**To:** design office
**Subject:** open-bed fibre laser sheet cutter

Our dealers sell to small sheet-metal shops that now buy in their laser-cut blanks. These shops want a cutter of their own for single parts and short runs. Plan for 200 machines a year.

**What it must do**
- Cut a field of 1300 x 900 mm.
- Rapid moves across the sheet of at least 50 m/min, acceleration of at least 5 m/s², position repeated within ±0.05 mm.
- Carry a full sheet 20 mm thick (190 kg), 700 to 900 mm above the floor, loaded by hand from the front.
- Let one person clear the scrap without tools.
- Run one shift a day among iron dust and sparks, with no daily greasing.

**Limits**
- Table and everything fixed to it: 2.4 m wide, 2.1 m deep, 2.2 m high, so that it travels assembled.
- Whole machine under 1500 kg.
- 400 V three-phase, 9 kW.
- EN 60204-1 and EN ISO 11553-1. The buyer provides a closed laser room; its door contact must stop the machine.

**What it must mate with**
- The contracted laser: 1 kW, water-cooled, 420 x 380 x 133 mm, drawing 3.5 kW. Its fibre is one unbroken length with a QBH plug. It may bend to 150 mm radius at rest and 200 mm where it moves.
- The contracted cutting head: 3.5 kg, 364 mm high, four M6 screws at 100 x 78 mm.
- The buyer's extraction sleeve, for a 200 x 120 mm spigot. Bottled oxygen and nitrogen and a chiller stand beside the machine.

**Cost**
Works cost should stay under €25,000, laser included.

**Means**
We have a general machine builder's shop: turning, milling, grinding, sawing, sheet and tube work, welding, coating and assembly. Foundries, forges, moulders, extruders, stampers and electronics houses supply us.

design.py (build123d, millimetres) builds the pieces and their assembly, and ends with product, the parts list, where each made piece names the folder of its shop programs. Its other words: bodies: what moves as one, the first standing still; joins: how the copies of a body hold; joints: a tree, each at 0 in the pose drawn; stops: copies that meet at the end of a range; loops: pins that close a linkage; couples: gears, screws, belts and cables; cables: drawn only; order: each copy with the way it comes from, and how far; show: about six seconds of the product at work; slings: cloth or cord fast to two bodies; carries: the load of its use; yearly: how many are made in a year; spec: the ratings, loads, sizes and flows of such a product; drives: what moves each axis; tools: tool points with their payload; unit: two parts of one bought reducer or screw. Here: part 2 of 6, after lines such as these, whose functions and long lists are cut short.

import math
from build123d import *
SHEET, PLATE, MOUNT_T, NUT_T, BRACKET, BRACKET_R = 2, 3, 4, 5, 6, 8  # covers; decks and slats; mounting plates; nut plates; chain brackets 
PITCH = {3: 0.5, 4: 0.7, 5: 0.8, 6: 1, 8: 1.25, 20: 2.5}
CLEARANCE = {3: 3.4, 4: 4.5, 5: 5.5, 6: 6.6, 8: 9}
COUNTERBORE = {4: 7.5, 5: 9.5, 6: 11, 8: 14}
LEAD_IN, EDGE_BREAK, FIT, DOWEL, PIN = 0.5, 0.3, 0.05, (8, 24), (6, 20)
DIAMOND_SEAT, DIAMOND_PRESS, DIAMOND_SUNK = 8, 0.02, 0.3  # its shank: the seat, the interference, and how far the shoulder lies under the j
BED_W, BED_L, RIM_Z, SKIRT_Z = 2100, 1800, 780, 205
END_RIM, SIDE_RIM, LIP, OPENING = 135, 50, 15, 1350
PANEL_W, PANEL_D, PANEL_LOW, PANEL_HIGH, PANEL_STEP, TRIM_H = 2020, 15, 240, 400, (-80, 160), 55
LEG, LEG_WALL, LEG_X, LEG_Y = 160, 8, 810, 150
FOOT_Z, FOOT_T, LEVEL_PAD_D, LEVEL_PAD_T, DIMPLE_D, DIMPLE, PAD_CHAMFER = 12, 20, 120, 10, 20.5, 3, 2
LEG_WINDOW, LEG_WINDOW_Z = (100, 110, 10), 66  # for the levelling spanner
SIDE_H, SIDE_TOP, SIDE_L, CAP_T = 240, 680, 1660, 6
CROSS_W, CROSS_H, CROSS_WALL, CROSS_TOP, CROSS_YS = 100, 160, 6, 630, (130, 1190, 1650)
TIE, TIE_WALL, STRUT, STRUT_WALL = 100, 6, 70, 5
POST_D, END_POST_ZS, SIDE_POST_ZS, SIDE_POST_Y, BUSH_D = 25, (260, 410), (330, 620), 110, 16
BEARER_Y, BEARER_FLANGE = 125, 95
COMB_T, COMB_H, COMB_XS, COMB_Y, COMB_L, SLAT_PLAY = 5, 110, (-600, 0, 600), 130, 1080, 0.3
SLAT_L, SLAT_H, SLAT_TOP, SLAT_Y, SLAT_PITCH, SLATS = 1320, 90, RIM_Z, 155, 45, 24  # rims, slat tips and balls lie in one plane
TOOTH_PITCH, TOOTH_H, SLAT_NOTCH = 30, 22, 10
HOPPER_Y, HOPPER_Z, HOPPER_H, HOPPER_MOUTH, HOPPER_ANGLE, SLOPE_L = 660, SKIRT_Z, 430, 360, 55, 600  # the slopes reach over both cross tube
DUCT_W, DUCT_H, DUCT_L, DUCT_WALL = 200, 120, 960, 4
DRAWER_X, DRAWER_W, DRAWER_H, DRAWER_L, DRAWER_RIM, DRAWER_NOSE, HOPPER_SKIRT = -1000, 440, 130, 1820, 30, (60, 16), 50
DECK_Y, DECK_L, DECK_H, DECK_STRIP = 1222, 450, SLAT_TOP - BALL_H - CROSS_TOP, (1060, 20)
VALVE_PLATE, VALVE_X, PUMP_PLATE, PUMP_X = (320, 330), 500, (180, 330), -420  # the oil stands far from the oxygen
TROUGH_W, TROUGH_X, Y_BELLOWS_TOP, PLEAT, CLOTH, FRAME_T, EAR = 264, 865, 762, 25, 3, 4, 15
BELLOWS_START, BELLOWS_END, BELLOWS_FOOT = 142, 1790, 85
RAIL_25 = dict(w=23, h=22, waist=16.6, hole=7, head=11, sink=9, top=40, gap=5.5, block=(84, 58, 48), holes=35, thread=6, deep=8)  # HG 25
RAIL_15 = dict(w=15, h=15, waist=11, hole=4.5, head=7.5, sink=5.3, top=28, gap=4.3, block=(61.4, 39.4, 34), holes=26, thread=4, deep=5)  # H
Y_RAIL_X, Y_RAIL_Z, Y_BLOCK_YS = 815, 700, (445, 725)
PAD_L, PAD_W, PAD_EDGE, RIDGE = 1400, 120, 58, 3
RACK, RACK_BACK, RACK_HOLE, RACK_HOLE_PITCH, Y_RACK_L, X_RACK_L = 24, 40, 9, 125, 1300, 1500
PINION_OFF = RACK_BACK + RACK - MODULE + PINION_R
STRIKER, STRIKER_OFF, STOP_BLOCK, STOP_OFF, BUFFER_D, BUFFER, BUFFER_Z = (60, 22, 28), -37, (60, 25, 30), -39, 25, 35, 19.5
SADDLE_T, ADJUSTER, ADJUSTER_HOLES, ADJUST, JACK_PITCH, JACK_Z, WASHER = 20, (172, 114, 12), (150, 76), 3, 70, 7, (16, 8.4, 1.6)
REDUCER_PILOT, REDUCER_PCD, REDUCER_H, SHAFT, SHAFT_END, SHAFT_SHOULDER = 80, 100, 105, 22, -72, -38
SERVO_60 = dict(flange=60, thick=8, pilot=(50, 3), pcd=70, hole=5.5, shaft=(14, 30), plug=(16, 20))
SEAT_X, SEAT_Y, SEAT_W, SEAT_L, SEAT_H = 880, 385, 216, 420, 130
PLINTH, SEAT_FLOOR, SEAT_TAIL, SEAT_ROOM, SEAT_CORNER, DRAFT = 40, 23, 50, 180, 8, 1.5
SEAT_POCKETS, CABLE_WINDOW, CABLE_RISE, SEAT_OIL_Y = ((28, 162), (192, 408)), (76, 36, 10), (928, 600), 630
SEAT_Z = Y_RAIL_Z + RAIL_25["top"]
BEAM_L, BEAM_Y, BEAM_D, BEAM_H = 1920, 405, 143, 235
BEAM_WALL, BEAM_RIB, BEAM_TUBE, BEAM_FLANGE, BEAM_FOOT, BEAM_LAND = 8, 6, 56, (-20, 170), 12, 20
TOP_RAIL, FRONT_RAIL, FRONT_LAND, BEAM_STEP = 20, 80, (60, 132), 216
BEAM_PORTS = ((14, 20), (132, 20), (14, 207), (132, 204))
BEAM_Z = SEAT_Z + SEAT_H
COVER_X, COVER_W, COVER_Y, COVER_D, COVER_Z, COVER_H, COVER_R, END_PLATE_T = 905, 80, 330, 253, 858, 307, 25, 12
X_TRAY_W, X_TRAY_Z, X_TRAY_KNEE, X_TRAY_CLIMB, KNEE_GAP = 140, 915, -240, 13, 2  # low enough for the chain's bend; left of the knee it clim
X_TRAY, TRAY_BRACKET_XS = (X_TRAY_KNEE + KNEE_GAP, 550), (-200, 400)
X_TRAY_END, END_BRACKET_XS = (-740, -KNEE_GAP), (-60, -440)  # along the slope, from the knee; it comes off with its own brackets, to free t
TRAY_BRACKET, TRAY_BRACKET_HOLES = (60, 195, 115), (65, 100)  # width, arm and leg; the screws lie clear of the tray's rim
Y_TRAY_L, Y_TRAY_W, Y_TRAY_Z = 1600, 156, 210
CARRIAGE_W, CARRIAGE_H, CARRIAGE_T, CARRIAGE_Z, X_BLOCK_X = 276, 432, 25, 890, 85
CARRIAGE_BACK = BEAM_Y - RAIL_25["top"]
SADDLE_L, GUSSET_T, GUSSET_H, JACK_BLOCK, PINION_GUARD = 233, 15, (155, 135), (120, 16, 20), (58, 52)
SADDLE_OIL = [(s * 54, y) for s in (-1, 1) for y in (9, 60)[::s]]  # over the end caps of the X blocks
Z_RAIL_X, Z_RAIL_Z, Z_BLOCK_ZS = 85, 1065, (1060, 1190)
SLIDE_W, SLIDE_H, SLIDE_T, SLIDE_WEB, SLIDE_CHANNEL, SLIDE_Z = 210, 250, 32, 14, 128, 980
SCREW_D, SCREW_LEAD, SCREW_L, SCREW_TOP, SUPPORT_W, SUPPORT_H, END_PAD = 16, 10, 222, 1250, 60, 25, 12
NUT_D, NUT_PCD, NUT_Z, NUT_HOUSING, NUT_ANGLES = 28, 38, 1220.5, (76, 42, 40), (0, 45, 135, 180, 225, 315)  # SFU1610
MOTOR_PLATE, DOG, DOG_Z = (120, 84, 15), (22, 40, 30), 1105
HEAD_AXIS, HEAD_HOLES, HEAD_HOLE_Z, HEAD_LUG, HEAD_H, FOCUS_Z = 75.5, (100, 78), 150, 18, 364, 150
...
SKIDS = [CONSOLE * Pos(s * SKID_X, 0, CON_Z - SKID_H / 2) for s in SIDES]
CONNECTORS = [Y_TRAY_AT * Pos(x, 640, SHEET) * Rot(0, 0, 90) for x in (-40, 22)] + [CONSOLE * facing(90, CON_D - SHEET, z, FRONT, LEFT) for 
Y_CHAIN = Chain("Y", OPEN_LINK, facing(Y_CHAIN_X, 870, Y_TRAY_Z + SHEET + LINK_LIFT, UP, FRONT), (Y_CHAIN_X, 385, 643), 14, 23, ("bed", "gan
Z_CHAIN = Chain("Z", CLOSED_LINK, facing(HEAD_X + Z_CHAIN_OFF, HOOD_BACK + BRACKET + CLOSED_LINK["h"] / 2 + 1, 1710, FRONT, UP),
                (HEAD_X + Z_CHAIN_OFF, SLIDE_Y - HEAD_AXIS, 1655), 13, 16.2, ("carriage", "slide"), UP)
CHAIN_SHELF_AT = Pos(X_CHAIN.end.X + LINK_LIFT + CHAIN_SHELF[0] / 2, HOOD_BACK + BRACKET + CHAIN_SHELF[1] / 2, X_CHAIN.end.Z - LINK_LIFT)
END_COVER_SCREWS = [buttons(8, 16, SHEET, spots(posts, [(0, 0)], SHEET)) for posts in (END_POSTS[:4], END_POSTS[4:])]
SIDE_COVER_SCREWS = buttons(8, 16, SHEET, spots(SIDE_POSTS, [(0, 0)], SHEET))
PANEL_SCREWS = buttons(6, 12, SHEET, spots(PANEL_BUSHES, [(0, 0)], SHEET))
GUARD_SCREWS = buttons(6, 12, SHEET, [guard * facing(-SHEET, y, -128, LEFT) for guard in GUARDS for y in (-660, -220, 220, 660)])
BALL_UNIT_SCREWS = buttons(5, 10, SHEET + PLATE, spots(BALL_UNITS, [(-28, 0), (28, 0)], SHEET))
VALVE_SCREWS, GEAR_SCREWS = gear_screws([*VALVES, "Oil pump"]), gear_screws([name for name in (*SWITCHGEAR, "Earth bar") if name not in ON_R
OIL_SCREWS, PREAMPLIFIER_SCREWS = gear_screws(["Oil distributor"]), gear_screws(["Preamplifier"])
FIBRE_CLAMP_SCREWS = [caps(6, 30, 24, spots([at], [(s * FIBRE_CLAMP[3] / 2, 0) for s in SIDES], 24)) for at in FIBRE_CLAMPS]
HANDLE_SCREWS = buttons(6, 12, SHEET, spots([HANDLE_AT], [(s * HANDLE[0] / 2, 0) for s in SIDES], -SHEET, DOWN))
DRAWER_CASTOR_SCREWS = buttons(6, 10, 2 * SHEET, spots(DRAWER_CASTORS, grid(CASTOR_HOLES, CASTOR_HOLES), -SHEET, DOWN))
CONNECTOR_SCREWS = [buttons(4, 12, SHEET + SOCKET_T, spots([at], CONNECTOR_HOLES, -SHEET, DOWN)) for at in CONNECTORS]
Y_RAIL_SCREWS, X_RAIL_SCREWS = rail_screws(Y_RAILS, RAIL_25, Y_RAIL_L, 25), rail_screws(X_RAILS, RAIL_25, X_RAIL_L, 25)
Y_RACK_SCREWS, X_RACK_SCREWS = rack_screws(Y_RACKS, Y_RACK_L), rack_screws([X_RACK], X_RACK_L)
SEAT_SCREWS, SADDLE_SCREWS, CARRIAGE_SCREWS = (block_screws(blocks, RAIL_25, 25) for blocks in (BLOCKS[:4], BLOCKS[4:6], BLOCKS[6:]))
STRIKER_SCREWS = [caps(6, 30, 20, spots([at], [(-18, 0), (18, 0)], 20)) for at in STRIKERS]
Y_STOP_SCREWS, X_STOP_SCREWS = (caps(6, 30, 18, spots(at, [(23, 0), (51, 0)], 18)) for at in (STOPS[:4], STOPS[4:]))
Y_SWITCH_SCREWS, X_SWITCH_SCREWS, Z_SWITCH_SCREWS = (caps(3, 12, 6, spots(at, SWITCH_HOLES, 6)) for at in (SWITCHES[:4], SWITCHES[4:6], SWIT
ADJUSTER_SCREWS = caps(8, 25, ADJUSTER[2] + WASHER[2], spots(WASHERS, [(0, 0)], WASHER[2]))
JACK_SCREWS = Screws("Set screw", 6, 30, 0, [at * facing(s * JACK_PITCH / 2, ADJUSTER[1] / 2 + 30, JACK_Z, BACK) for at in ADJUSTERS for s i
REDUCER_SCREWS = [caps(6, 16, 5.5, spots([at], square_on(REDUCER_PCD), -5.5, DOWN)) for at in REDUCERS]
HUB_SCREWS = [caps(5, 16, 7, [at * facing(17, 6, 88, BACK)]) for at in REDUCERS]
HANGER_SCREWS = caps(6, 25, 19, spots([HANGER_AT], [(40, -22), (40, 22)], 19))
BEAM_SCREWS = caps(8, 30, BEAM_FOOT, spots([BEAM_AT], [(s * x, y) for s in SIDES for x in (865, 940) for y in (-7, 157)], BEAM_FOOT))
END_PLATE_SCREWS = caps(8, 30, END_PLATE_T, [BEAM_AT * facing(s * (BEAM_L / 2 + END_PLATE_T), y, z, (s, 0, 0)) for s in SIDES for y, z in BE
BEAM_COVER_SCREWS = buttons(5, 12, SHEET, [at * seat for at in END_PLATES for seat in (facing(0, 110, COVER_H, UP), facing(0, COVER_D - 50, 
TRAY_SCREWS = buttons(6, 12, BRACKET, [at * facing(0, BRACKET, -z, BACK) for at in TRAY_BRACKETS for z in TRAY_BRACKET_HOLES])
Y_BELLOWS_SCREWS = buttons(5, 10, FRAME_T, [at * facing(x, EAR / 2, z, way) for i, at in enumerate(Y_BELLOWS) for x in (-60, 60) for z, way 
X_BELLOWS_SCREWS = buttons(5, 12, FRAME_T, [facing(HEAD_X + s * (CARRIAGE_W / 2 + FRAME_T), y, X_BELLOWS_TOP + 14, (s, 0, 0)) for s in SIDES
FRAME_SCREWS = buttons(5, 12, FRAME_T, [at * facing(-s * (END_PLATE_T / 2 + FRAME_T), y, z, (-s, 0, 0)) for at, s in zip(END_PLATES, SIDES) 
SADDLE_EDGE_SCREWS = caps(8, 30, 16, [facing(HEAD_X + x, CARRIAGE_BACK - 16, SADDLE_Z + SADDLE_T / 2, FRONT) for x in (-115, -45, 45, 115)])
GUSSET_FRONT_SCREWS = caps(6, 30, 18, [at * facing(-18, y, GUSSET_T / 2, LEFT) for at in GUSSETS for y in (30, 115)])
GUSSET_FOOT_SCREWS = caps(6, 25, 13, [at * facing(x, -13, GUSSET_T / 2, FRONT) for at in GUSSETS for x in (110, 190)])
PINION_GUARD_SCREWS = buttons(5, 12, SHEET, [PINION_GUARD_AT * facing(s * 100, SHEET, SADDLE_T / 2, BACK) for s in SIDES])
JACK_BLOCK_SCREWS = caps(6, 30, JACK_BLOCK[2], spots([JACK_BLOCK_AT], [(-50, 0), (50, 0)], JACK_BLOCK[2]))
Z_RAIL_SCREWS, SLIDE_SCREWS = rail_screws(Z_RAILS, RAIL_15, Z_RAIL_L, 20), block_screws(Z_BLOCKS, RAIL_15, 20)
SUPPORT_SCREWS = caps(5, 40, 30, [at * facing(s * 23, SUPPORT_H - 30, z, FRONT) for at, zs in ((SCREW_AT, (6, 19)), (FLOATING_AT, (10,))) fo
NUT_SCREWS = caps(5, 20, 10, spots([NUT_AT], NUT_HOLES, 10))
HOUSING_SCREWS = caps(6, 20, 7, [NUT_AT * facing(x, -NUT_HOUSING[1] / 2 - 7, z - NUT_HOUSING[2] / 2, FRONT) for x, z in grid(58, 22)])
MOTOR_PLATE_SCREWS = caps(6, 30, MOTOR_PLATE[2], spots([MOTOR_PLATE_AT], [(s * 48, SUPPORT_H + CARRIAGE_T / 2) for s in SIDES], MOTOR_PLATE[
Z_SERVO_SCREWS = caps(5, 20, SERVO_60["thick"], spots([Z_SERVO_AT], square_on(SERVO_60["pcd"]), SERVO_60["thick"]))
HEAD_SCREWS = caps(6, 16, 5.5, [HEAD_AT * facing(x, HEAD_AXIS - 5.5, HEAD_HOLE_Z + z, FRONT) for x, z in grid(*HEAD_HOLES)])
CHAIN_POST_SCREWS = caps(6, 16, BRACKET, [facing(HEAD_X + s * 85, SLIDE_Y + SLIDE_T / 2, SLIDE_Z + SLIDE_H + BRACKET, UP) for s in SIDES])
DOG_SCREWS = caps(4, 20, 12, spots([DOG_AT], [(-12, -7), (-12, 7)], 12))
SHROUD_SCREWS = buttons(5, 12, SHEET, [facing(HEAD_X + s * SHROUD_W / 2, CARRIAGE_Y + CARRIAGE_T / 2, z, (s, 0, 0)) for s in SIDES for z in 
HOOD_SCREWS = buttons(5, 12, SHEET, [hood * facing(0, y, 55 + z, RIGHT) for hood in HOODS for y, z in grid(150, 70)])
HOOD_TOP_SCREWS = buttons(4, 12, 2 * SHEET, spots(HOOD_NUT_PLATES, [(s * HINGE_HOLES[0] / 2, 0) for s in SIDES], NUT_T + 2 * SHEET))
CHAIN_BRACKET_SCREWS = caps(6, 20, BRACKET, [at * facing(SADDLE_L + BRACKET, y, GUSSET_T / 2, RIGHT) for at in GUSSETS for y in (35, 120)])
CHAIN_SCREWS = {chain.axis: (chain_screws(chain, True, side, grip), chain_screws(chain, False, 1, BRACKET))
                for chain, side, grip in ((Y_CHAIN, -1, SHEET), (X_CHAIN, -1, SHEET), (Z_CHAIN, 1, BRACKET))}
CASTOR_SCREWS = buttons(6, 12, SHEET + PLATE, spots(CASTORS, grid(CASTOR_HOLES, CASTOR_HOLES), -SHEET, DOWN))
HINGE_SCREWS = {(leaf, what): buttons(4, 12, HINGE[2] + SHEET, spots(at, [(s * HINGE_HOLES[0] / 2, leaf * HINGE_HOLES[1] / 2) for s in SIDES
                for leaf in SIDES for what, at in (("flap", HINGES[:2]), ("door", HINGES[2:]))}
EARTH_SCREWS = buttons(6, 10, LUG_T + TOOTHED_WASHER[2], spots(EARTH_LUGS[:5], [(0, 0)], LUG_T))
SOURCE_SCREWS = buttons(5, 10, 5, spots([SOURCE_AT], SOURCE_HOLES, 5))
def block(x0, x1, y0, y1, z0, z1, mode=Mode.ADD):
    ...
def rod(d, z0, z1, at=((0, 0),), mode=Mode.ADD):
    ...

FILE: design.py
def slab(w, h, r, z0, z1, at=((0, 0),), plane=Plane.XY, mode=Mode.ADD, taper=0):
    """A rectangle with round corners, extruded from z0 to z1 along the plane's normal."""
    with BuildSketch(plane.offset(z0)) as outline:
        with Locations(*at):
            RectangleRounded(w, h, r)
    extrude(outline.sketch, z1 - z0, taper=taper, mode=mode)


def prism(points, z0, z1, plane=Plane.XY, mode=Mode.ADD):
    """A polygon, extruded from z0 to z1; a third number rounds that corner."""
    with BuildSketch(plane.offset(z0)) as outline:
        Polygon(*[p[:2] for p in points], align=None)
        for x, y, r in (p for p in points if len(p) == 3):
            fillet(outline.vertices().sort_by_distance((x, y, 0))[0], r)
    extrude(outline.sketch, z1 - z0, dir=plane.z_dir, mode=mode)


def hexagon(flats, z0, z1, mode=Mode.ADD):
    with BuildSketch(Plane.XY.offset(z0)) as outline:
        RegularPolygon(flats / 2, 6, major_radius=False)
    extrude(outline.sketch, z1 - z0, mode=mode)


def turned(points):
    """A profile of (radius, z), revolved about z."""
    with BuildSketch(Plane.XZ) as profile:
        Polygon(*points, align=None)
    revolve(profile.sketch, Axis.Z)


def fold(points, t, z0, z1, plane, radius=None):
    """A folded sheet: the points run along one face, and the metal lies on their right."""
    radius = radius or t
    corners = [Vector(p) for p in points]
    ways = [(b - a).normalized() for a, b in zip(corners, corners[1:])]
    near, far = [], []
    for corner, before, after in zip(corners, ways[:1] + ways, ways + ways[-1:]):
        across = corner + (before + after).cross(Vector(UP)) * (t / (1 + before.dot(after)))
        turn = before.cross(after).Z
        radii = [(), ()] if abs(turn) < 1e-6 else [(radius,), (radius + t,)][::1 if turn > 0 else -1]
        near.append((corner.X, corner.Y, *radii[0]))
        far.append((across.X, across.Y, *radii[1]))
    prism(near + far[::-1], z0, z1, plane)


def pan(outline, t, depth, flanged, way=-1):
    """A sheet with its outer face on z = 0. The outline runs anticlockwise along the bends' starts; flanged gives, by edge, how far the flange stops short of each end."""
    prism(outline, 0, way * t)
    for edge, (first, last) in flanged.items():
        a, b = Vector(outline[edge]), Vector(outline[(edge + 1) % len(outline)])
        section = [(-t, 0), (2 * t, 0), (2 * t, way * depth)][::-way]
        fold(section, t, last - (b - a).length, -first, Plane(a, (b - a).cross(Vector(UP)), a - b))


def bend_reliefs(half, starts, plane):
    """A round-ended notch beside both ends of each flange, 2 x half long, whose bend starts inside a cover's blank."""
    with BuildSketch(plane) as notches:
        with Locations(*[(s * (half + SHEET / 2), start) for s in SIDES for start in starts]):
            SlotOverall(2 * SHEET, SHEET, rotation=90)
    extrude(notches.sketch, -SHEET, mode=CUT)


def break_edges(sheet, t, size, among=None):
    """Chamfers the cut edges of a sheet, t thick, on both sides: all, or those among the given faces. Size 0 leaves them as the laser does."""
    if size:
        narrow = (among or sheet.faces()).filter_by(lambda face: face.area < t * face.outer_wire().length / 2)
        cuts = narrow.filter_by(lambda face: any(math.isclose(edge.length, t, abs_tol=1e-6) for edge in face.edges()))
        skin = set((sheet.faces() - cuts).edges())
        chamfer([edge for edge in cuts.edges() if edge in skin], size)


def tube(w, h, wall, z0, z1, plane=Plane.XY):
    slab(w, h, 2 * wall, z0, z1, plane=plane)
    slab(w - 2 * wall, h - 2 * wall, wall, z0, z1, plane=plane, mode=CUT)


def drill(seats, place, d, start, end):
    """Holes along the screws of a set, from start to end below their seats, in the piece that stands at place."""
    with Locations(*[place.inverse() * seat * Pos(0, 0, -start) for seat in seats]):
        Cylinder(d / 2, end - start, align=HANGING, mode=CUT)


def clear(place, *sets, sunk=0):
    for screws in sets:
        drill(screws.seats, place, CLEARANCE[screws.d], 0, screws.grip)
        if sunk:
            drill(screws.seats, place, COUNTERBORE[screws.d], -sunk, 0)


def tap(place, *sets, through=0):
    """Tapped holes: through a wall of that thickness, or blind, with two pitches of spare thread and two of core hole."""
    for screws in sets:
        pitch = PITCH[screws.d]
        drill(screws.seats, place, screws.d, screws.grip, screws.grip + through if through else screws.length + 2 * pitch)
        if not through:
            drill(screws.seats, place, round(screws.d - pitch + 0.01, 1), screws.length, screws.length + 4 * pitch)


def ream(place, dowels, size, spare=2):
    """H7 holes for dowels whose middles lie in the joint; each runs on by spare past the dowel's end."""
    drill(dowels, place, size[0], -size[1] / 2 - spare, size[1] / 2 + spare)


def pin_seats(place, pair):
    """H7 holes in the piece that carries a round pin and a diamond pin; the diamond pin stands on its hole's floor."""
    ream(place, pair[:1], PIN)
    drill(pair[1:], place, DIAMOND_SEAT, 0, PIN[1] / 2)


# ---------------------------------------------------------------- bed
def make_side_beam():
    with BuildPart() as beam:
        tube(LEG, SIDE_H, LEG_WALL, -SIDE_L / 2, SIDE_L / 2, Plane.XZ)
        tap(SIDE_BEAMS[0], GUARD_SCREWS, EARTH_SCREWS, FIBRE_CLAMP_SCREWS[1], through=LEG_WALL)
    return beam.part


def make_beam_cap():
    with BuildPart() as cap:
        slab(LEG - LEG_WALL, SIDE_H - LEG_WALL, 12, 0, CAP_T)
        rod(12, 0, CAP_T, mode=CUT)  # vent
    return cap.part


def make_leg():
    with BuildPart() as leg:
        tube(LEG, LEG, LEG_WALL, 0, SIDE_Z - LEG_Z)
        slab(*LEG_WINDOW, -LEG / 2, 0, [(0, LEG_WINDOW_Z)], Plane.XZ, CUT)
        chamfer(leg.faces().sort_by(Axis.Y)[-1].inner_wires().edges(), EDGE_BREAK)
    return leg.part


def make_foot_plate():
    with BuildPart() as plate:
        slab(LEG, LEG, 2 * LEG_WALL, 0, FOOT_T)
        rod(20, 0, FOOT_T, mode=CUT)  # M20 levelling thread
    return plate.part


def make_levelling_pad():
    with BuildPart() as pad:
        rod(LEVEL_PAD_D, 0, LEVEL_PAD_T)
        chamfer(pad.edges().sort_by(Axis.Z)[-1], PAD_CHAMFER)
        rod(DIMPLE_D, LEVEL_PAD_T - DIMPLE, LEVEL_PAD_T, mode=CUT)
    return pad.part


def make_cross_tube():
    with BuildPart() as cross:
        tube(CROSS_W, CROSS_H, CROSS_WALL, -INNER_X, INNER_X, Plane.YZ)
    return cross.part


def make_cross_tie():
    with BuildPart() as tie:
        tube(TIE, TIE, TIE_WALL, -INNER_X, INNER_X, Plane.YZ)
    return tie.part


def make_side_tie():
    half = MID_Y - LEG_Y - LEG / 2
    with BuildPart() as tie:
        tube(TIE, TIE, TIE_WALL, -half, half, Plane.XZ)
    return tie.part


def make_strut():
    with BuildPart() as strut:
        tube(STRUT, STRUT, STRUT_WALL, 0, SIDE_Z - SKIRT_Z - TIE)
    return strut.part


def make_rail_pad():
    with BuildPart() as pad:
        block(-PAD_L / 2, PAD_L / 2, PAD_EDGE - PAD_W, PAD_EDGE, SIDE_TOP - Y_RAIL_Z, 0)
        block(-PAD_L / 2, PAD_L / 2, RAIL_25["w"] / 2, RACK_BACK, 0, RIDGE)  # shoulder for rail and rack
        tap(Y_RAILS[0], Y_RAIL_SCREWS, Y_RACK_SCREWS, Y_STOP_SCREWS, Y_SWITCH_SCREWS)
        ream(Y_RAILS[0], STOP_DOWELS, DOWEL)
    return pad.part


def make_end_post():
    with BuildPart() as post:
        rod(POST_D, SHEET + LEG / 2 - LEG_Y, 0)
        tap(END_POSTS[0], END_COVER_SCREWS[0])
    return post.part


def make_side_post():
    with BuildPart() as post:
        rod(POST_D, OUTER_X + SHEET - BED_W / 2, 0)
        tap(SIDE_POSTS[0], SIDE_COVER_SCREWS)
    return post.part


def make_bellows_plate():
    with BuildPart() as plate:
        fold([(BELLOWS_FOOT, 0), (-CAP_T, 0), (-CAP_T, Y_BELLOWS_TOP + EAR - SIDE_TOP)], CAP_T, -TROUGH_W / 2, TROUGH_W / 2, Plane.YZ, BRACKET_R)
        tap(BELLOWS_PLATES[0], Y_BELLOWS_SCREWS, through=CAP_T)
    return plate.part


def rim_bearer(half):
    """An angle that stands on a cross tube and carries an end cover's rim."""
    high = RIM_Z - SHEET - CROSS_TOP
    with BuildPart() as bearer:
        fold([(-BEARER_FLANGE, high), (0, high), (0, 0)], MOUNT_T, -half, half, Plane.YZ)
    return bearer.part


def make_front_bearer():
    with BuildPart() as bearer:
        add(rim_bearer(BED_W / 2 - 10))
        for s in SIDES:
            block(s * (INNER_X - 1), s * BED_W / 2, -MOUNT_T, 0, 0, SIDE_TOP - CROSS_TOP, CUT)  # steps onto the side beams
    return bearer.part


def make_rear_bearer():
    return rim_bearer(INNER_X - 5)


def make_comb():
    floor = SLAT_TOP - SLAT_H + SLAT_NOTCH - CROSS_TOP
    half = (PLATE + SLAT_PLAY) / 2
    slot = [(-half - 2, COMB_H), (-half, COMB_H - 3), (-half, floor), (half, floor), (half, COMB_H - 3), (half + 2, COMB_H)]
    slots = [(SLAT_Y - COMB_Y + i * SLAT_PITCH + y, z) for i in range(SLATS) for y, z in slot]
    with BuildPart() as comb:
        prism([(0, 0), (0, COMB_H), *slots, (COMB_L, COMB_H), (COMB_L, 0)], -COMB_T / 2, COMB_T / 2, Plane.YZ)
    return comb.part


def make_slat():
    tooth = [(1.5, SLAT_H - TOOTH_H), (TOOTH_PITCH / 2 - 1, SLAT_H), (TOOTH_PITCH / 2 + 1, SLAT_H), (TOOTH_PITCH - 1.5, SLAT_H - TOOTH_H)]
    teeth = [(i * TOOTH_PITCH + x - SLAT_L / 2, z) for i in range(SLAT_L // TOOTH_PITCH) for x, z in tooth]
    with BuildPart() as slat:
        prism([(teeth[0][0], 0), *teeth, (teeth[-1][0], 0)], -PLATE / 2, PLATE / 2, Plane.XZ)
        with Locations(*[(x, 0, 0) for x in COMB_XS]):
            Box(COMB_T + 4, PLATE, SLAT_NOTCH, align=STANDING, mode=CUT)
    return slat.part


def make_hopper_side():
    mouth, top = HOPPER_MOUTH / 2 + 10, CROSS_YS[1] - CROSS_W / 2 - HOPPER_Y - 0.5
    knee = (top - mouth) * math.tan(math.radians(HOPPER_ANGLE))
    with BuildPart() as side:
        prism([(-mouth, 0), (mouth, 0), (top, knee), (top, HOPPER_H), (-top, HOPPER_H), (-top, knee)], -PLATE, 0, Plane.YZ)
    return side.part


def make_hopper_front():
    under_comb = round((CROSS_TOP - HOPPER_Z - PLATE) / math.sin(math.radians(HOPPER_ANGLE)))
    with BuildPart() as slope:
        block(PLATE - INNER_X, INNER_X - PLATE, 0, SLOPE_L, 0, PLATE)
        for x in COMB_XS:
            block(x - COMB_T / 2 - 0.5, x + COMB_T / 2 + 0.5, under_comb, SLOPE_L, 0, PLATE, CUT)
    return slope.part


def make_hopper_back():
    sine, cosine = math.sin(math.radians(HOPPER_ANGLE)), math.cos(math.radians(HOPPER_ANGLE))
    low, high = DUCT_Z - DUCT_H / 2 - HOPPER_Z - PLATE * cosine, DUCT_Z + DUCT_H / 2 - HOPPER_Z
    with BuildPart() as slope:
        add(make_hopper_front())
        block(-DUCT_W / 2 - 0.3, DUCT_W / 2 + 0.3, low / sine - 0.02, high / sine + 0.3, 0, PLATE, CUT)
    return slope.part


def make_fume_duct():
    with BuildPart() as duct:
        tube(DUCT_W, DUCT_H, DUCT_WALL, 0, DUCT_L, Plane.XZ)  # the blower's duct slips over its outer end
        chamfer(duct.edges().group_by(Axis.Y)[-1], EDGE_BREAK)
    return duct.part


def make_hopper_skirt(edge=EDGE_BREAK):
    """It closes the hopper's mouth round the drawer's rim, so that the blower draws from the table."""
    half, long = DRAWER_W / 2 + DRAWER_RIM + GAP - PLATE, DRAWER_L + SHEET + GAP - PLATE
    side = [(0, half), (long - PLATE / 2, half), (long - PLATE / 2, half - PLATE / 2), (long, half - PLATE / 2)]  # with a relief where two flanges meet
    with BuildPart() as skirt:
        pan([(x, -y) for x, y in side] + side[::-1], PLATE, HOPPER_SKIRT, {i: (0, 0) for i in (0, 3, 6)})
        slab(2 * (INNER_X - PLATE), HOPPER_MOUTH - 4, 3, -PLATE, 0, [(-DRAWER_X, 0)], mode=CUT)
        break_edges(skirt, PLATE, edge)
    return skirt.part


def make_drawer():
    half, rim = DRAWER_W / 2, DRAWER_W / 2 + DRAWER_RIM
    with BuildPart() as drawer:
        fold([(rim, 0), (half, 0), (half, -DRAWER_H), (-half, -DRAWER_H), (-half, 0), (-rim, 0)], SHEET, 0, DRAWER_L, Plane.YZ)
        for s in SIDES:  # the tapered rim finds the hopper's skirt
            prism([(DRAWER_L - DRAWER_NOSE[0], s * rim), (DRAWER_L, s * (rim - DRAWER_NOSE[1])), (DRAWER_L, s * rim)][::s], 0, SHEET, mode=CUT)
        clear(DRAWER_AT, DRAWER_CASTOR_SCREWS)
    return drawer.part


def make_drawer_front(edge=EDGE_BREAK):
    with BuildPart() as front:
        slab(DRAWER_W + 80, DRAWER_H + 12, 6, -SHEET, 0, [(0, 2 - DRAWER_H / 2)], Plane.YZ)
        break_edges(front, SHEET, edge)
        clear(DRAWER_AT, HANDLE_SCREWS)
    return front.part


def make_drawer_back(edge=EDGE_BREAK):
    with BuildPart() as back:
        slab(DRAWER_W, DRAWER_H, 4, 0, SHEET, [(0, -DRAWER_H / 2)], Plane.YZ)
        break_edges(back, SHEET, edge)
    return back.part


def make_deck():
    with BuildPart() as deck:
        fold([(0, 0), (0, DECK_H), (DECK_L, DECK_H), (DECK_L, 0)], PLATE, -SLAT_L / 2, SLAT_L / 2, Plane.YZ)
        clear(DECK_AT, BALL_UNIT_SCREWS)
    return deck.part


def nut_plate(size, thick, place, screws, edge=0):
    """A tapped plate, welded to the frame or behind a sheet that is too thin to be tapped."""
    with BuildPart() as plate:
        slab(*size, 3, 0, thick)
        break_edges(plate, thick, edge)
        tap(place, screws, through=thick)
    return plate.part


def make_deck_strip():
    return nut_plate(DECK_STRIP, NUT_T, DECK_STRIP_AT, BALL_UNIT_SCREWS)


def make_valve_plate(edge=EDGE_BREAK):
    return nut_plate(VALVE_PLATE, MOUNT_T, VALVE_PLATE_AT, VALVE_SCREWS, edge)


def make_pump_plate(edge=EDGE_BREAK):
    return nut_plate(PUMP_PLATE, MOUNT_T, PUMP_PLATE_AT, VALVE_SCREWS, edge)


def connector_cutouts(place, *which):
    for i in which:
        slab(*SOCKET_CUT, 3, -SHEET, 0, plane=Plane(place.inverse() * CONNECTORS[i]), mode=CUT)
        clear(place, CONNECTOR_SCREWS[i])


def make_y_tray(edge=EDGE_BREAK):
    half = Y_TRAY_W / 2
    with BuildPart() as tray:
        fold([(half, 60), (half, 0), (-half, 0), (-half, 60)], SHEET, -Y_TRAY_L / 2, Y_TRAY_L / 2, Plane.XZ)
        break_edges(tray, SHEET, edge)
        clear(Y_TRAY_AT, CHAIN_SCREWS["Y"][0])
        connector_cutouts(Y_TRAY_AT, 0, 1)
    return tray.part


def end_cover(rim):
    high, half = RIM_Z - SKIRT_Z, BED_W / 2 - SHEET - 0.5
    with BuildPart() as cover:
        fold([(30, 0), (0, 0), (0, high), (END_RIM, high), (END_RIM, high - LIP)], SHEET, -half, half, Plane.YZ)
        for s in SIDES:
            block(s * rim, s * half, 0, END_RIM, high - 2 * SHEET, high, CUT)
            block(s * rim, s * half, END_RIM / 2, END_RIM, high - LIP, high, CUT)
        bend_reliefs(rim, [high - 2 * SHEET], Plane.XZ)
    return cover.part


def make_front_cover(edge=EDGE_BREAK):
    with BuildPart() as cover:
        add(end_cover(BED_W / 2 - SIDE_RIM - 0.5))
        break_edges(cover, SHEET, edge)
        clear(END_COVERS[0], END_COVER_SCREWS[0], PANEL_SCREWS)
        drill(TRIM_STUDS, END_COVERS[0], CLEARANCE[6], -SHEET, 0)
    return cover.part


def make_rear_cover(edge=EDGE_BREAK):
    with BuildPart() as cover:
        add(end_cover(INNER_X))  # the troughs stay open, which leaves over 120 for an arm behind the beam seats
        slab(DUCT_W + 6, DUCT_H + LIP + 6, 8, -SHEET, 0, [(0, DUCT_Z - SKIRT_Z - LIP / 2)], Plane.XZ, CUT)
        slab(VALVE_PLATE[0] + 20, 260, 20, -SHEET, 0, [(-VALVE_X, 190)], Plane.XZ, CUT)  # reaches the valves
        slab(PUMP_PLATE[0] + 20, 380, 20, -SHEET, 0, [(-PUMP_X, 250)], Plane.XZ, CUT)  # room for an oil can over the tank
        break_edges(cover, SHEET, edge)
        clear(END_COVERS[0], END_COVER_SCREWS[0])
    return cover.part


def make_side_cover(edge=EDGE_BREAK):
    high, hem = RIM_Z - SKIRT_Z, MID_Y - END_RIM
    with BuildPart() as cover:
        fold([(-SIDE_RIM, high), (0, high), (0, 2 * SHEET)], SHEET, -MID_Y, MID_Y, Plane.XZ)
        fold([(0, high / 2), (0, 0), (-30, 0)], SHEET, -hem, hem, Plane.XZ)
        bend_reliefs(hem, [2 * SHEET], Plane.YZ)
        break_edges(cover, SHEET, edge)
        clear(SIDE_COVERS[0], SIDE_COVER_SCREWS)
    return cover.part


def make_guard(edge=EDGE_BREAK):
    wide, rim = INNER_X - OPENING / 2, MID_Y - END_RIM - 0.5
    with BuildPart() as guard:
        fold([(-wide, -LIP), (-wide, 0), (0, 0), (0, -142)], SHEET, -rim, rim, Plane.XZ)
        break_edges(guard, SHEET, edge)
        clear(GUARDS[0], GUARD_SCREWS)
    return guard.part

def make_front_panel(edge=EDGE_BREAK):
    bend = 2 * SHEET
    half, low, high = PANEL_W / 2 - bend, PANEL_LOW - bend, PANEL_HIGH - bend
    outline = [(-half, bend), (half, bend), (half, high), (PANEL_STEP[1], high), (PANEL_STEP[0], low), (-half, low)]
    with BuildPart() as panel:
        pan(outline, SHEET, PANEL_D, {0: (0, 0), 1: (0, 0), 2: (0, 2), 3: (2, 8), 4: (8, 0), 5: (0, 0)})
        break_edges(panel, SHEET, edge, panel.faces().group_by(Axis.Z)[0])
    return panel.part


def make_front_trim(edge=EDGE_BREAK):
    """The raised strip along the panel's upper edge."""
    mitre = math.tan(math.atan2(PANEL_HIGH - PANEL_LOW, PANEL_STEP[1] - PANEL_STEP[0]) / 2)

    def line(above):
        left, right = (x - (above + 2 * SHEET) * mitre for x in PANEL_STEP)
        return [(-PANEL_W / 2, PANEL_LOW + above), (left, PANEL_LOW + above), (right, PANEL_HIGH + above), (PANEL_W / 2, PANEL_HIGH + above)]
    with BuildPart() as trim:
        prism(line(0.5) + line(TRIM_H)[::-1], 0, PLATE)
        break_edges(trim, PLATE, edge)
    return trim.part


def make_panel_bush():
    with BuildPart() as bush:
        rod(BUSH_D, SHEET - PANEL_D, 0)
        rod(6, SHEET - PANEL_D, 0, mode=CUT)
    return bush.part


def make_stop_block():
    long, wide, high = STOP_BLOCK
    with BuildPart() as stop:
        block(0, long, -wide / 2, wide / 2, 0, high)
        clear(STOPS[0], Y_STOP_SCREWS, sunk=high)
        stud = [facing(0, 0, BUFFER_Z, LEFT)]
        drill(stud, Pos(), 6, 0, 12)
        drill(stud, Pos(), 5, 0, 14)
        ream(STOPS[0], STOP_DOWELS, DOWEL, high)
    return stop.part


def make_striker():
    with BuildPart() as striker:
        Box(*STRIKER, align=STANDING)
        clear(STRIKERS[0], STRIKER_SCREWS[0], sunk=STRIKER[2])
        ream(STRIKERS[0], STRIKER_DOWELS, DOWEL, STRIKER[2])
    return striker.part


# ---------------------------------------------------------------- gantry
def seat_casting(stock=0):
    """The right beam seat before it is bored; stock lies on the foot, the plinth and the top."""
    with BuildPart() as casting:
        slab(SEAT_W + 2 * stock, SEAT_L + 2 * stock, SEAT_CORNER + stock, -stock, PLINTH, [(0, SEAT_L / 2)], taper=DRAFT if stock else 0)
        slab(SEAT_W - 2, SEAT_L - 2, 7, PLINTH, SEAT_H + stock, [(0, SEAT_L / 2)], taper=DRAFT)
        for y0, y1 in SEAT_POCKETS:
            with BuildPart(mode=CUT) as pocket:
                grow = 2 * SEAT_H * math.tan(math.radians(DRAFT))
                slab(SEAT_ROOM + grow, y1 - y0 + grow, 12, -SEAT_FLOOR - SEAT_H, -SEAT_FLOOR, [(0, -(y0 + y1) / 2)], Plane((0, 0, 0), RIGHT, DOWN), taper=DRAFT)
                fillet(pocket.edges().group_by(Axis.Z)[0], 4)
        knee = SEAT_POCKETS[1][0]
        prism([(knee, SEAT_H), (SEAT_L, SEAT_TAIL), (SEAT_L, SEAT_H + 10), (knee - 2, SEAT_H + 10)], -SEAT_W, SEAT_W, Plane.YZ, CUT)  # the side walls run out as gussets
    return casting.part


SEAT_DRIVE = (Y_RAIL_X + PINION_OFF - SEAT_X, Y_DRIVE_Y - SEAT_Y)
SEAT_WINDOW = (CABLE_RISE[0] - SEAT_X, CABLE_RISE[1] - SEAT_Y)
DRIVE_POCKET, DRIVE_HOLE = (ADJUSTER[1] + 10, ADJUSTER[0] + 5, 11), REDUCER_PILOT + 12


def bored_seat():
    with BuildPart() as seat:
        add(seat_casting())
        slab(*DRIVE_POCKET, SADDLE_T, SEAT_H, [SEAT_DRIVE], mode=CUT)
        rod(DRIVE_HOLE, 0, SADDLE_T, [SEAT_DRIVE], CUT)
        rod(11, 0, SEAT_FLOOR, [(Y_RAIL_X - SEAT_X, SEAT_OIL_Y - SEAT_Y)], CUT)  # oil lines
        clear(SEATS[0], SEAT_SCREWS, sunk=15)
        tap(SEATS[0], BEAM_SCREWS, STRIKER_SCREWS[0], Y_BELLOWS_SCREWS)
        tap(SEATS[0], ADJUSTER_SCREWS, through=SADDLE_T)
        tap(SEATS[0], JACK_SCREWS, through=JACK_SCREWS.length)
        ream(SEATS[0], BEAM_DOWELS + STRIKER_DOWELS, DOWEL)
    return seat.part


def make_right_seat():
    with BuildPart() as seat:
        add(bored_seat())
        slab(*CABLE_WINDOW, 0, PLINTH, [SEAT_WINDOW], mode=CUT)
        clear(SEATS[0], HANGER_SCREWS, sunk=15)
    return seat.part


def make_left_seat():
    with BuildPart() as seat:
        add(bored_seat())
        mirror(about=Plane.YZ, mode=Mode.REPLACE)
    return seat.part


def beam_section(stock=0):
    """The extruded section: a ribbed box round a central tube, with thick lands for rails and rack. Stock lies on the front land and the foot."""
    edge, top, back = TOP_RAIL + PAD_EDGE, BEAM_H + RIDGE, BEAM_D - BEAM_WALL
    (low, high), inner, under = FRONT_LAND, RIDGE + BEAM_WALL, BEAM_H - BEAM_LAND
    centre = (76, 112)
    with BuildSketch() as cells:
        Polygon((inner, BEAM_FOOT), (back, BEAM_FOOT), (back, BEAM_STEP - BEAM_WALL), (edge - 2, BEAM_STEP - BEAM_WALL), (edge - 9, under), (inner, under),
                (inner, high + 9), (BEAM_LAND, high), (BEAM_LAND, low), (inner, low - 9), align=None)
        for port in BEAM_PORTS:
            rib = Vector(port) - Vector(centre)
            with Locations(Vector(centre) + rib / 2):
                Rectangle(rib.length, BEAM_RIB, math.degrees(math.atan2(rib.Y, rib.X)), mode=CUT)
        with Locations(*BEAM_PORTS):
            Circle(11, mode=CUT)
        with Locations(centre):
            Circle(BEAM_TUBE / 2, mode=CUT)
        fillet(cells.vertices(), 1)
        with Locations(centre):
            Circle(BEAM_TUBE / 2 - BEAM_RIB)
    with BuildSketch() as section:
        Polygon((BEAM_FLANGE[0], -stock), (BEAM_FLANGE[1], -stock), (BEAM_FLANGE[1], BEAM_FOOT), (BEAM_D, BEAM_FOOT), (BEAM_D, BEAM_STEP), (edge, BEAM_STEP), (edge, top),
                (RIDGE, top), (RIDGE, high), (-stock, high), (-stock, low), (RIDGE, low), (RIDGE, BEAM_FOOT), (BEAM_FLANGE[0], BEAM_FOOT), align=None)
        add(cells.sketch, mode=CUT)
    return section.sketch


def make_beam():
    with BuildPart() as beam:
        extrude(Plane.YZ * beam_section(), BEAM_L / 2, both=True)
        block(-BEAM_L, BEAM_L, 0, TOP_RAIL + RAIL_25["w"] / 2, BEAM_H, BEAM_H + RIDGE, CUT)  # rail seat
        block(-BEAM_L, BEAM_L, TOP_RAIL + RACK_BACK, BEAM_D, BEAM_H, BEAM_H + RIDGE, CUT)  # rack seat
        tap(BEAM_AT, X_RAIL_SCREWS, X_RACK_SCREWS, X_STOP_SCREWS, X_SWITCH_SCREWS, END_PLATE_SCREWS)
        tap(BEAM_AT, TRAY_SCREWS, OIL_SCREWS, EARTH_SCREWS, through=BEAM_WALL)
        clear(BEAM_AT, BEAM_SCREWS)
        ream(BEAM_AT, BEAM_DOWELS + STOP_DOWELS, DOWEL)
    return beam.part


def cover_outline(inset, play=0):
    """Over the top from front to back, then along the step that clears the seat."""
    step_y, step_z, top = SEAT_Y - COVER_Y, BEAM_Z + 1 - COVER_Z, (COVER_H - inset, COVER_R - inset)
    return [(inset + play, 0), (inset + play, *top), (COVER_D - inset, *top), (COVER_D - inset, step_z), (step_y, step_z), (step_y, 0)]


def make_end_plate():
    with BuildPart() as plate:
        prism(cover_outline(SHEET, 0.8), -END_PLATE_T / 2, END_PLATE_T / 2, Plane.YZ)
        clear(END_PLATES[0], END_PLATE_SCREWS)
        tap(END_PLATES[0], FRAME_SCREWS, through=END_PLATE_T)
        tap(END_PLATES[0], BEAM_COVER_SCREWS)
    return plate.part


def make_right_end_cover(edge=EDGE_BREAK):
    with BuildPart() as cover:
        fold([p[:2] for p in cover_outline(0)[:4]], SHEET, 0, COVER_W - SHEET, Plane.YZ, COVER_R - SHEET)
        break_edges(cover, SHEET, edge)
        clear(BEAM_COVERS[0], BEAM_COVER_SCREWS)
    return cover.part


def make_left_end_cover(edge=EDGE_BREAK):
    with BuildPart() as cover:
        add(make_right_end_cover(edge))
        mirror(about=Plane.YZ, mode=Mode.REPLACE)
    return cover.part


def make_end_cover_lid(edge=EDGE_BREAK):
    with BuildPart() as lid:
        prism(cover_outline(0), -SHEET / 2, SHEET / 2, Plane.YZ)
        break_edges(lid, SHEET, edge)
    return lid.part


def make_adjusting_plate():
    long, wide, thick = ADJUSTER
    with BuildPart() as plate:
        slab(long, wide, 12, 0, thick)
        rod(REDUCER_PILOT, 0, thick, mode=CUT)
        chamfer(plate.edges().filter_by(GeomType.CIRCLE).group_by(SortBy.RADIUS)[-1].sort_by(Axis.Z)[-1], LEAD_IN)
        with BuildSketch():
            with Locations(*grid(*ADJUSTER_HOLES)):
                SlotCenterToCenter(2 * ADJUST, CLEARANCE[8], rotation=90)
        extrude(amount=thick, mode=CUT)
        clear(ADJUSTERS[0], REDUCER_SCREWS[0], sunk=thick)
    return plate.part


def make_chain_hanger():
    drop = SEAT_Z - Y_CHAIN.end.Z + LINK_LIFT + BRACKET
    with BuildPart() as hanger:
        fold([(134, -drop), (0, -drop), (0, 0), (60, 0)], BRACKET, -35, 35, Plane.XZ, BRACKET_R)
        tap(HANGER_AT, HANGER_SCREWS, through=BRACKET)
        clear(HANGER_AT, CHAIN_SCREWS["Y"][1])
    return hanger.part


def x_tray(place, span, edge):
    half = X_TRAY_W / 2
    with BuildPart() as tray:
        fold([(half, 40), (half, 0), (-half, 0), (-half, 40)], SHEET, *span, Plane.YZ)
        break_edges(tray, SHEET, edge)
        clear(place, CHAIN_SCREWS["X"][0])
    return tray.part


def make_x_tray(edge=EDGE_BREAK):
    return x_tray(X_TRAY_AT, X_TRAY, edge)


def make_x_tray_end(edge=EDGE_BREAK):
    return x_tray(X_TRAY_END_AT, X_TRAY_END, edge)


def make_tray_bracket():
    wide, arm, leg = TRAY_BRACKET
    with BuildPart() as bracket:
        fold([(0, -leg), (0, 0), (arm, 0)], BRACKET, -wide / 2, wide / 2, Plane.YZ, BRACKET_R)
        clear(TRAY_BRACKETS[0], TRAY_SCREWS)
    return bracket.part


# ---------------------------------------------------------------- carriage and Z slide
Z_RIDGE = (SUPPORT_W / 2 + FIT, Z_RAIL_X - RAIL_15["w"] / 2)  # the screw's supports lie between two ridges, and the Z rails against them


def make_carriage_plate():
    with BuildPart() as plate:
        Box(CARRIAGE_W, CARRIAGE_H, CARRIAGE_T, align=STANDING)
        for s in SIDES:
            block(s * Z_RIDGE[0], s * Z_RIDGE[1], -CARRIAGE_H / 2, CARRIAGE_H / 2, CARRIAGE_T, CARRIAGE_T + RIDGE)
        clear(CARRIAGE_AT, CARRIAGE_SCREWS, SADDLE_EDGE_SCREWS, GUSSET_FRONT_SCREWS, sunk=15)
        tap(CARRIAGE_AT, Z_RAIL_SCREWS, SUPPORT_SCREWS, Z_SWITCH_SCREWS, STRIKER_SCREWS[2], MOTOR_PLATE_SCREWS, SHROUD_SCREWS)
        ream(CARRIAGE_AT, SADDLE_PINS, PIN)
        pin_seats(CARRIAGE_AT, MOTOR_PINS)
        ream(CARRIAGE_AT, STRIKER_DOWELS, DOWEL)
    return plate.part


SADDLE_DRIVE = (0, BEAM_Y + TOP_RAIL + PINION_OFF - CARRIAGE_BACK - SADDLE_L / 2)


def make_saddle():
    with BuildPart() as saddle:
        Box(CARRIAGE_W, SADDLE_L, SADDLE_T, align=STANDING)
        rod(DRIVE_HOLE, 0, SADDLE_T, [SADDLE_DRIVE], CUT)
        clear(SADDLE_AT, SADDLE_SCREWS, GUSSET_FOOT_SCREWS, sunk=10)
        rod(5.5, 0, SADDLE_T, [(x, y - SADDLE_L / 2) for x, y in SADDLE_OIL], CUT)
        tap(SADDLE_AT, SADDLE_EDGE_SCREWS, PINION_GUARD_SCREWS, OIL_SCREWS, EARTH_SCREWS)
        tap(SADDLE_AT, ADJUSTER_SCREWS, JACK_BLOCK_SCREWS, through=SADDLE_T)
        pin_seats(SADDLE_AT, SADDLE_PINS)
    return saddle.part


def make_pinion_guard(edge=EDGE_BREAK):
    (deep, drop), half = PINION_GUARD, CARRIAGE_W / 2 - GAP
    with BuildPart() as guard:
        fold([(-deep, -drop), (0, -drop), (0, SADDLE_T)], SHEET, -half, half, Plane.YZ)
        break_edges(guard, SHEET, edge)
        clear(PINION_GUARD_AT, PINION_GUARD_SCREWS)
    return guard.part


GUSSET_OUTLINE = [(0, 0), (0, GUSSET_H[0]), (30, GUSSET_H[0]), (SADDLE_L, GUSSET_H[1]), (SADDLE_L, 0)]


def make_gusset():
    with BuildPart() as gusset:
        prism(GUSSET_OUTLINE, 0, GUSSET_T)
        tap(GUSSETS[0], GUSSET_FRONT_SCREWS, GUSSET_FOOT_SCREWS, CHAIN_BRACKET_SCREWS)
        tap(GUSSETS[0], HOOD_SCREWS, X_BELLOWS_SCREWS, through=GUSSET_T)
    return gusset.part


def make_jack_block():
    with BuildPart() as jack:
        Box(*JACK_BLOCK, align=STANDING)
        clear(JACK_BLOCK_AT, JACK_BLOCK_SCREWS)
        tap(JACK_BLOCK_AT, JACK_SCREWS, through=JACK_SCREWS.length)
    return jack.part


def make_motor_plate():
    wide, deep, thick = MOTOR_PLATE
    with BuildPart() as plate:
        slab(wide, deep, 6, 0, thick, [(0, MOTOR_PLATE_OFF)])
        rod(SERVO_60["pilot"][0], 0, thick, mode=CUT)  # 60 mm servo flange
        chamfer(plate.edges().filter_by(GeomType.CIRCLE).group_by(SortBy.RADIUS)[-1].sort_by(Axis.Z)[-1], LEAD_IN)
        clear(MOTOR_PLATE_AT, MOTOR_PLATE_SCREWS)
        tap(MOTOR_PLATE_AT, Z_SERVO_SCREWS, through=thick)
        ream(MOTOR_PLATE_AT, MOTOR_PINS, PIN, thick)
    return plate.part


def make_z_slide():
    with BuildPart() as slide:
        Box(SLIDE_H, SLIDE_W, SLIDE_T, align=STANDING)
        block(-SLIDE_H, SLIDE_H, -SLIDE_CHANNEL / 2, SLIDE_CHANNEL / 2, SLIDE_WEB, SLIDE_T, CUT)  # room for the ball screw
        clear(SLIDE_AT, SLIDE_SCREWS, HOUSING_SCREWS, sunk=20)
        tap(SLIDE_AT, HEAD_SCREWS, through=SLIDE_WEB)
        tap(SLIDE_AT, CHAIN_POST_SCREWS, DOG_SCREWS, PREAMPLIFIER_SCREWS)
        ream(SLIDE_AT, HOUSING_PINS + HEAD_PINS, PIN, SLIDE_WEB)
    return slide.part


def make_nut_housing():
    with BuildPart() as housing:
        Box(*NUT_HOUSING, align=HANGING)
        rod(NUT_D, -NUT_HOUSING[2], 0, mode=CUT)
        chamfer(housing.edges().filter_by(GeomType.CIRCLE).sort_by(Axis.Z)[-1], LEAD_IN)
        tap(NUT_AT, NUT_SCREWS, HOUSING_SCREWS)
        pin_seats(NUT_AT, HOUSING_PINS)
    return housing.part


def make_switch_dog():
    with BuildPart() as dog:
        Box(DOG[1], DOG[2], DOG[0], align=STANDING)
        clear(DOG_AT, DOG_SCREWS, sunk=DOG[0])
    return dog.part


def make_chain_post(edge=EDGE_BREAK):
    high = Z_CHAIN.end.Z - CLOSED_LINK["h"] / 2 - 2 - SLIDE_Z - SLIDE_H
    foot = HEAD_AXIS - CLOSED_LINK["h"] / 2 - 1 + SLIDE_T - 3
    half, neck = SLIDE_W / 2 - 5, CLOSED_LINK["w"] / 2
    with BuildPart() as post:
        fold([(foot, 0), (0, 0), (0, high)], BRACKET, -half, half, Plane.YZ, BRACKET_R)
        for s in SIDES:
            prism([(s * half, 40), (Z_CHAIN_OFF + s * neck, 200), (Z_CHAIN_OFF + s * neck, high), (s * half, high)], -BRACKET, 0, Plane.XZ, CUT)
        slab(SUPPORT_W + 4, 40, 6, 0, BRACKET, [(0, foot)], mode=CUT)  # passes the ball nut and the screw's support
        break_edges(post, BRACKET, edge)
        clear(CHAIN_POST_AT, CHAIN_POST_SCREWS, CHAIN_SCREWS["Z"][1])
    return post.part


def make_chain_bracket(edge=EDGE_BREAK):
    """The hood's rear wall, screwed to the gussets, with a mast for the Z chain."""
    half, wall, high = SHROUD_W / 2, SHROUD_TOP - HOOD_Z, point(Z_CHAIN.place).Z - CLOSED_LINK["h"] / 2 - 2 - HOOD_Z
    left, right = Z_CHAIN_OFF - CLOSED_LINK["w"] / 2, Z_CHAIN_OFF + CLOSED_LINK["w"] / 2
    with BuildPart() as bracket:
        prism([(-half, 0), (half, 0), (half, wall), (right, wall, BRACKET_R), (right, high), (left, high), (left, wall, BRACKET_R), (-half, wall)], -BRACKET, 0, Plane.XZ)
        break_edges(bracket, BRACKET, edge)
        slab(*HOOD_WINDOW, -BRACKET, 0, [(HOOD_WINDOW_AT[0], HOOD_WINDOW_AT[1] - HOOD_Z)], Plane.XZ, CUT)
        clear(CHAIN_BRACKET_AT, CHAIN_BRACKET_SCREWS, CHAIN_SCREWS["Z"][0])
        drill(HUB_SCREWS[2].seats, CHAIN_BRACKET_AT, 14, -100, 0)  # the key reaches the X reducer's clamp screw
    return bracket.part


def make_chain_shelf(edge=EDGE_BREAK):
    with BuildPart() as shelf:
        Box(*CHAIN_SHELF, BRACKET, align=HANGING)
        break_edges(shelf, BRACKET, edge)
        clear(CHAIN_SHELF_AT, CHAIN_SCREWS["X"][1])
    return shelf.part


def make_shroud(edge=EDGE_BREAK):
    half, deep, high = SHROUD_W / 2, CARRIAGE_BACK - SHROUD_Y, SHROUD_TOP - SHEET - SHROUD_Z
    with BuildPart() as shroud:
        fold([(half, deep), (half, 0), (-half, 0), (-half, deep)], SHEET, 0, high, Plane.XY, SHROUD_R - SHEET)
        block(-half, half, COVER_Y + 2 - SHROUD_Y, deep, 0, HOOD_Z - SHROUD_Z, CUT)  # passes the bellows
        with BuildSketch(Plane.XZ):
            SlotOverall(2 * ARCH_H, ARCH_W, rotation=90)
        extrude(amount=-SHEET, mode=CUT)
        break_edges(shroud, SHEET, edge)
        clear(SHROUD_AT, SHROUD_SCREWS)
    return shroud.part


def make_shroud_top(edge=EDGE_BREAK):
    half, deep = SHROUD_W / 2, CARRIAGE_BACK - SHROUD_Y
    with BuildPart() as top:
        prism([(-half, 0, SHROUD_R), (half, 0, SHROUD_R), (half, deep), (-half, deep)], 0, SHEET)
        slab(CLOSED_LINK["w"] + 10, 2 * (deep - 35), 6, 0, SHEET, [(Z_CHAIN_OFF, deep)], mode=CUT)  # the Z chain dips through
        break_edges(top, SHEET, edge)
    return top.part


def make_hood(edge=EDGE_BREAK):
    """A side of the hood. It carries nothing, and comes off sideways with chains and leads in place."""
    with BuildPart() as hood:
        fold([(-HOOD_FLANGE, HOOD_H), (0, HOOD_H), (0, 0)], SHEET, -HOOD_L / 2, HOOD_L / 2, Plane.XZ)
        break_edges(hood, SHEET, edge)
        clear(HOODS[0], HOOD_SCREWS, HOOD_TOP_SCREWS)
    return hood.part


def make_hood_top(edge=EDGE_BREAK):
    with BuildPart() as top:
        Box(SHROUD_W, HOOD_L, SHEET, align=STANDING)
        slab(CLOSED_LINK["w"] + 8, 230, 6, 0, SHEET, [(Z_CHAIN_OFF, -HOOD_L / 2)])  # closes the shroud's slot behind the chain
        break_edges(top, SHEET, edge)
        clear(HOOD_TOP_AT, HOOD_TOP_SCREWS)
    return top.part


# ---------------------------------------------------------------- console
CON_H, CON_HALF = CON_TOP - CON_Z, CON_W / 2 - SHEET
NICHE_SECTION = [(SHEET, 0), (NICHE_SHELF - NICHE_Z, NICHE_SHELF - NICHE_Z), (NICHE_D, NICHE_SHELF - NICHE_Z), (NICHE_D, NICHE_TOP - NICHE_Z), (SHEET, NICHE_TOP - NICHE_Z)]


def make_console_front(edge=EDGE_BREAK):
    with BuildPart() as front:
        fold([(0, 0), (0, BROW_Z - CON_Z), (BROW_D, CON_H), (CON_D, CON_H)], SHEET, -CON_HALF, CON_HALF, Plane.YZ)
        block(-NICHE_W / 2, NICHE_W / 2, 0, SHEET, NICHE_Z - CON_Z, NICHE_TOP - CON_Z, CUT)
        block(-NICHE_W / 2, NICHE_W / 2, 0, SHEET, BUTTON_Z - 30 - CON_Z, WELL_Z + WELL_H / 2 + 5 - CON_Z, CUT)
        break_edges(front, SHEET, edge)
        slab(VENT_CUT, VENT_CUT, 3, -SHEET, 0, [(s * VENT_X, VENT_Z - CON_Z) for s in SIDES], Plane.XZ, CUT)
        rod(BUTTON_HOLE, CON_H - SHEET, CON_H, [BEACON], CUT)
        drill(STUDS[4:], SHELL_AT, CLEARANCE[6], -SHEET, 0)
        clear(SHELL_AT, HINGE_SCREWS[1, "flap"])
    return front.part


def make_console_side(edge=EDGE_BREAK):
    with BuildPart() as side:
        prism([(0, 0), (CON_D, 0), (CON_D, CON_H), (BROW_D, CON_H, 2 * SHEET), (0, BROW_Z - CON_Z, 2 * SHEET)], -SHEET / 2, SHEET / 2, Plane.YZ)
        break_edges(side, SHEET, edge)
    return side.part


def make_console_switch_side(edge=EDGE_BREAK):
    with BuildPart() as side:
        add(make_console_side(edge))
        drill([MAIN_SWITCH_AT], CONSOLE_SIDES[0], BUTTON_HOLE, 0, SHEET)
    return side.part

def make_console_back(edge=EDGE_BREAK):
    with BuildPart() as back:
        block(-CON_HALF, CON_HALF, 0, CON_H - SHEET, -SHEET, 0)
        slab(DOOR_W + 2 * GAP, DOOR_H + 2 * GAP, 2, -SHEET, 0, [(0, DOOR_Z - CON_Z)], mode=CUT)
        break_edges(back, SHEET, edge)
        rod(25.3, -SHEET, 0, [GLAND], CUT)  # M25 gland
        rod(16.3, -SHEET, 0, [ROOM_GLAND], CUT)  # M16 gland
        connector_cutouts(BACK_AT, 2, 3)
        slab(*HOSE_WINDOW, -SHEET, 0, [(0, HOSE_Z - CON_Z)], mode=CUT)
        clear(BACK_AT, HINGE_SCREWS[1, "door"])
    return back.part


def make_nut_plate():
    return nut_plate(NUT_PLATE, NUT_T, NUT_PLATES[0], HINGE_SCREWS[1, "flap"])


def make_console_floor():
    with BuildPart() as floor:
        block(-CON_HALF, CON_HALF, SHEET, CON_D - SHEET, 0, FLOOR_T)
        tap(SHELL_AT, SOURCE_SCREWS, EARTH_SCREWS, FIBRE_CLAMP_SCREWS[0], through=FLOOR_T)
    return floor.part


def make_skid():
    with BuildPart() as skid:
        tube(SKID_W, SKID_H, PLATE, -CON_D, -SHEET, Plane.XZ)
        chamfer(skid.edges().group_by(Axis.Y)[-1], EDGE_BREAK)  # the open rear end
        clear(SKIDS[0], CASTOR_SCREWS)
    return skid.part
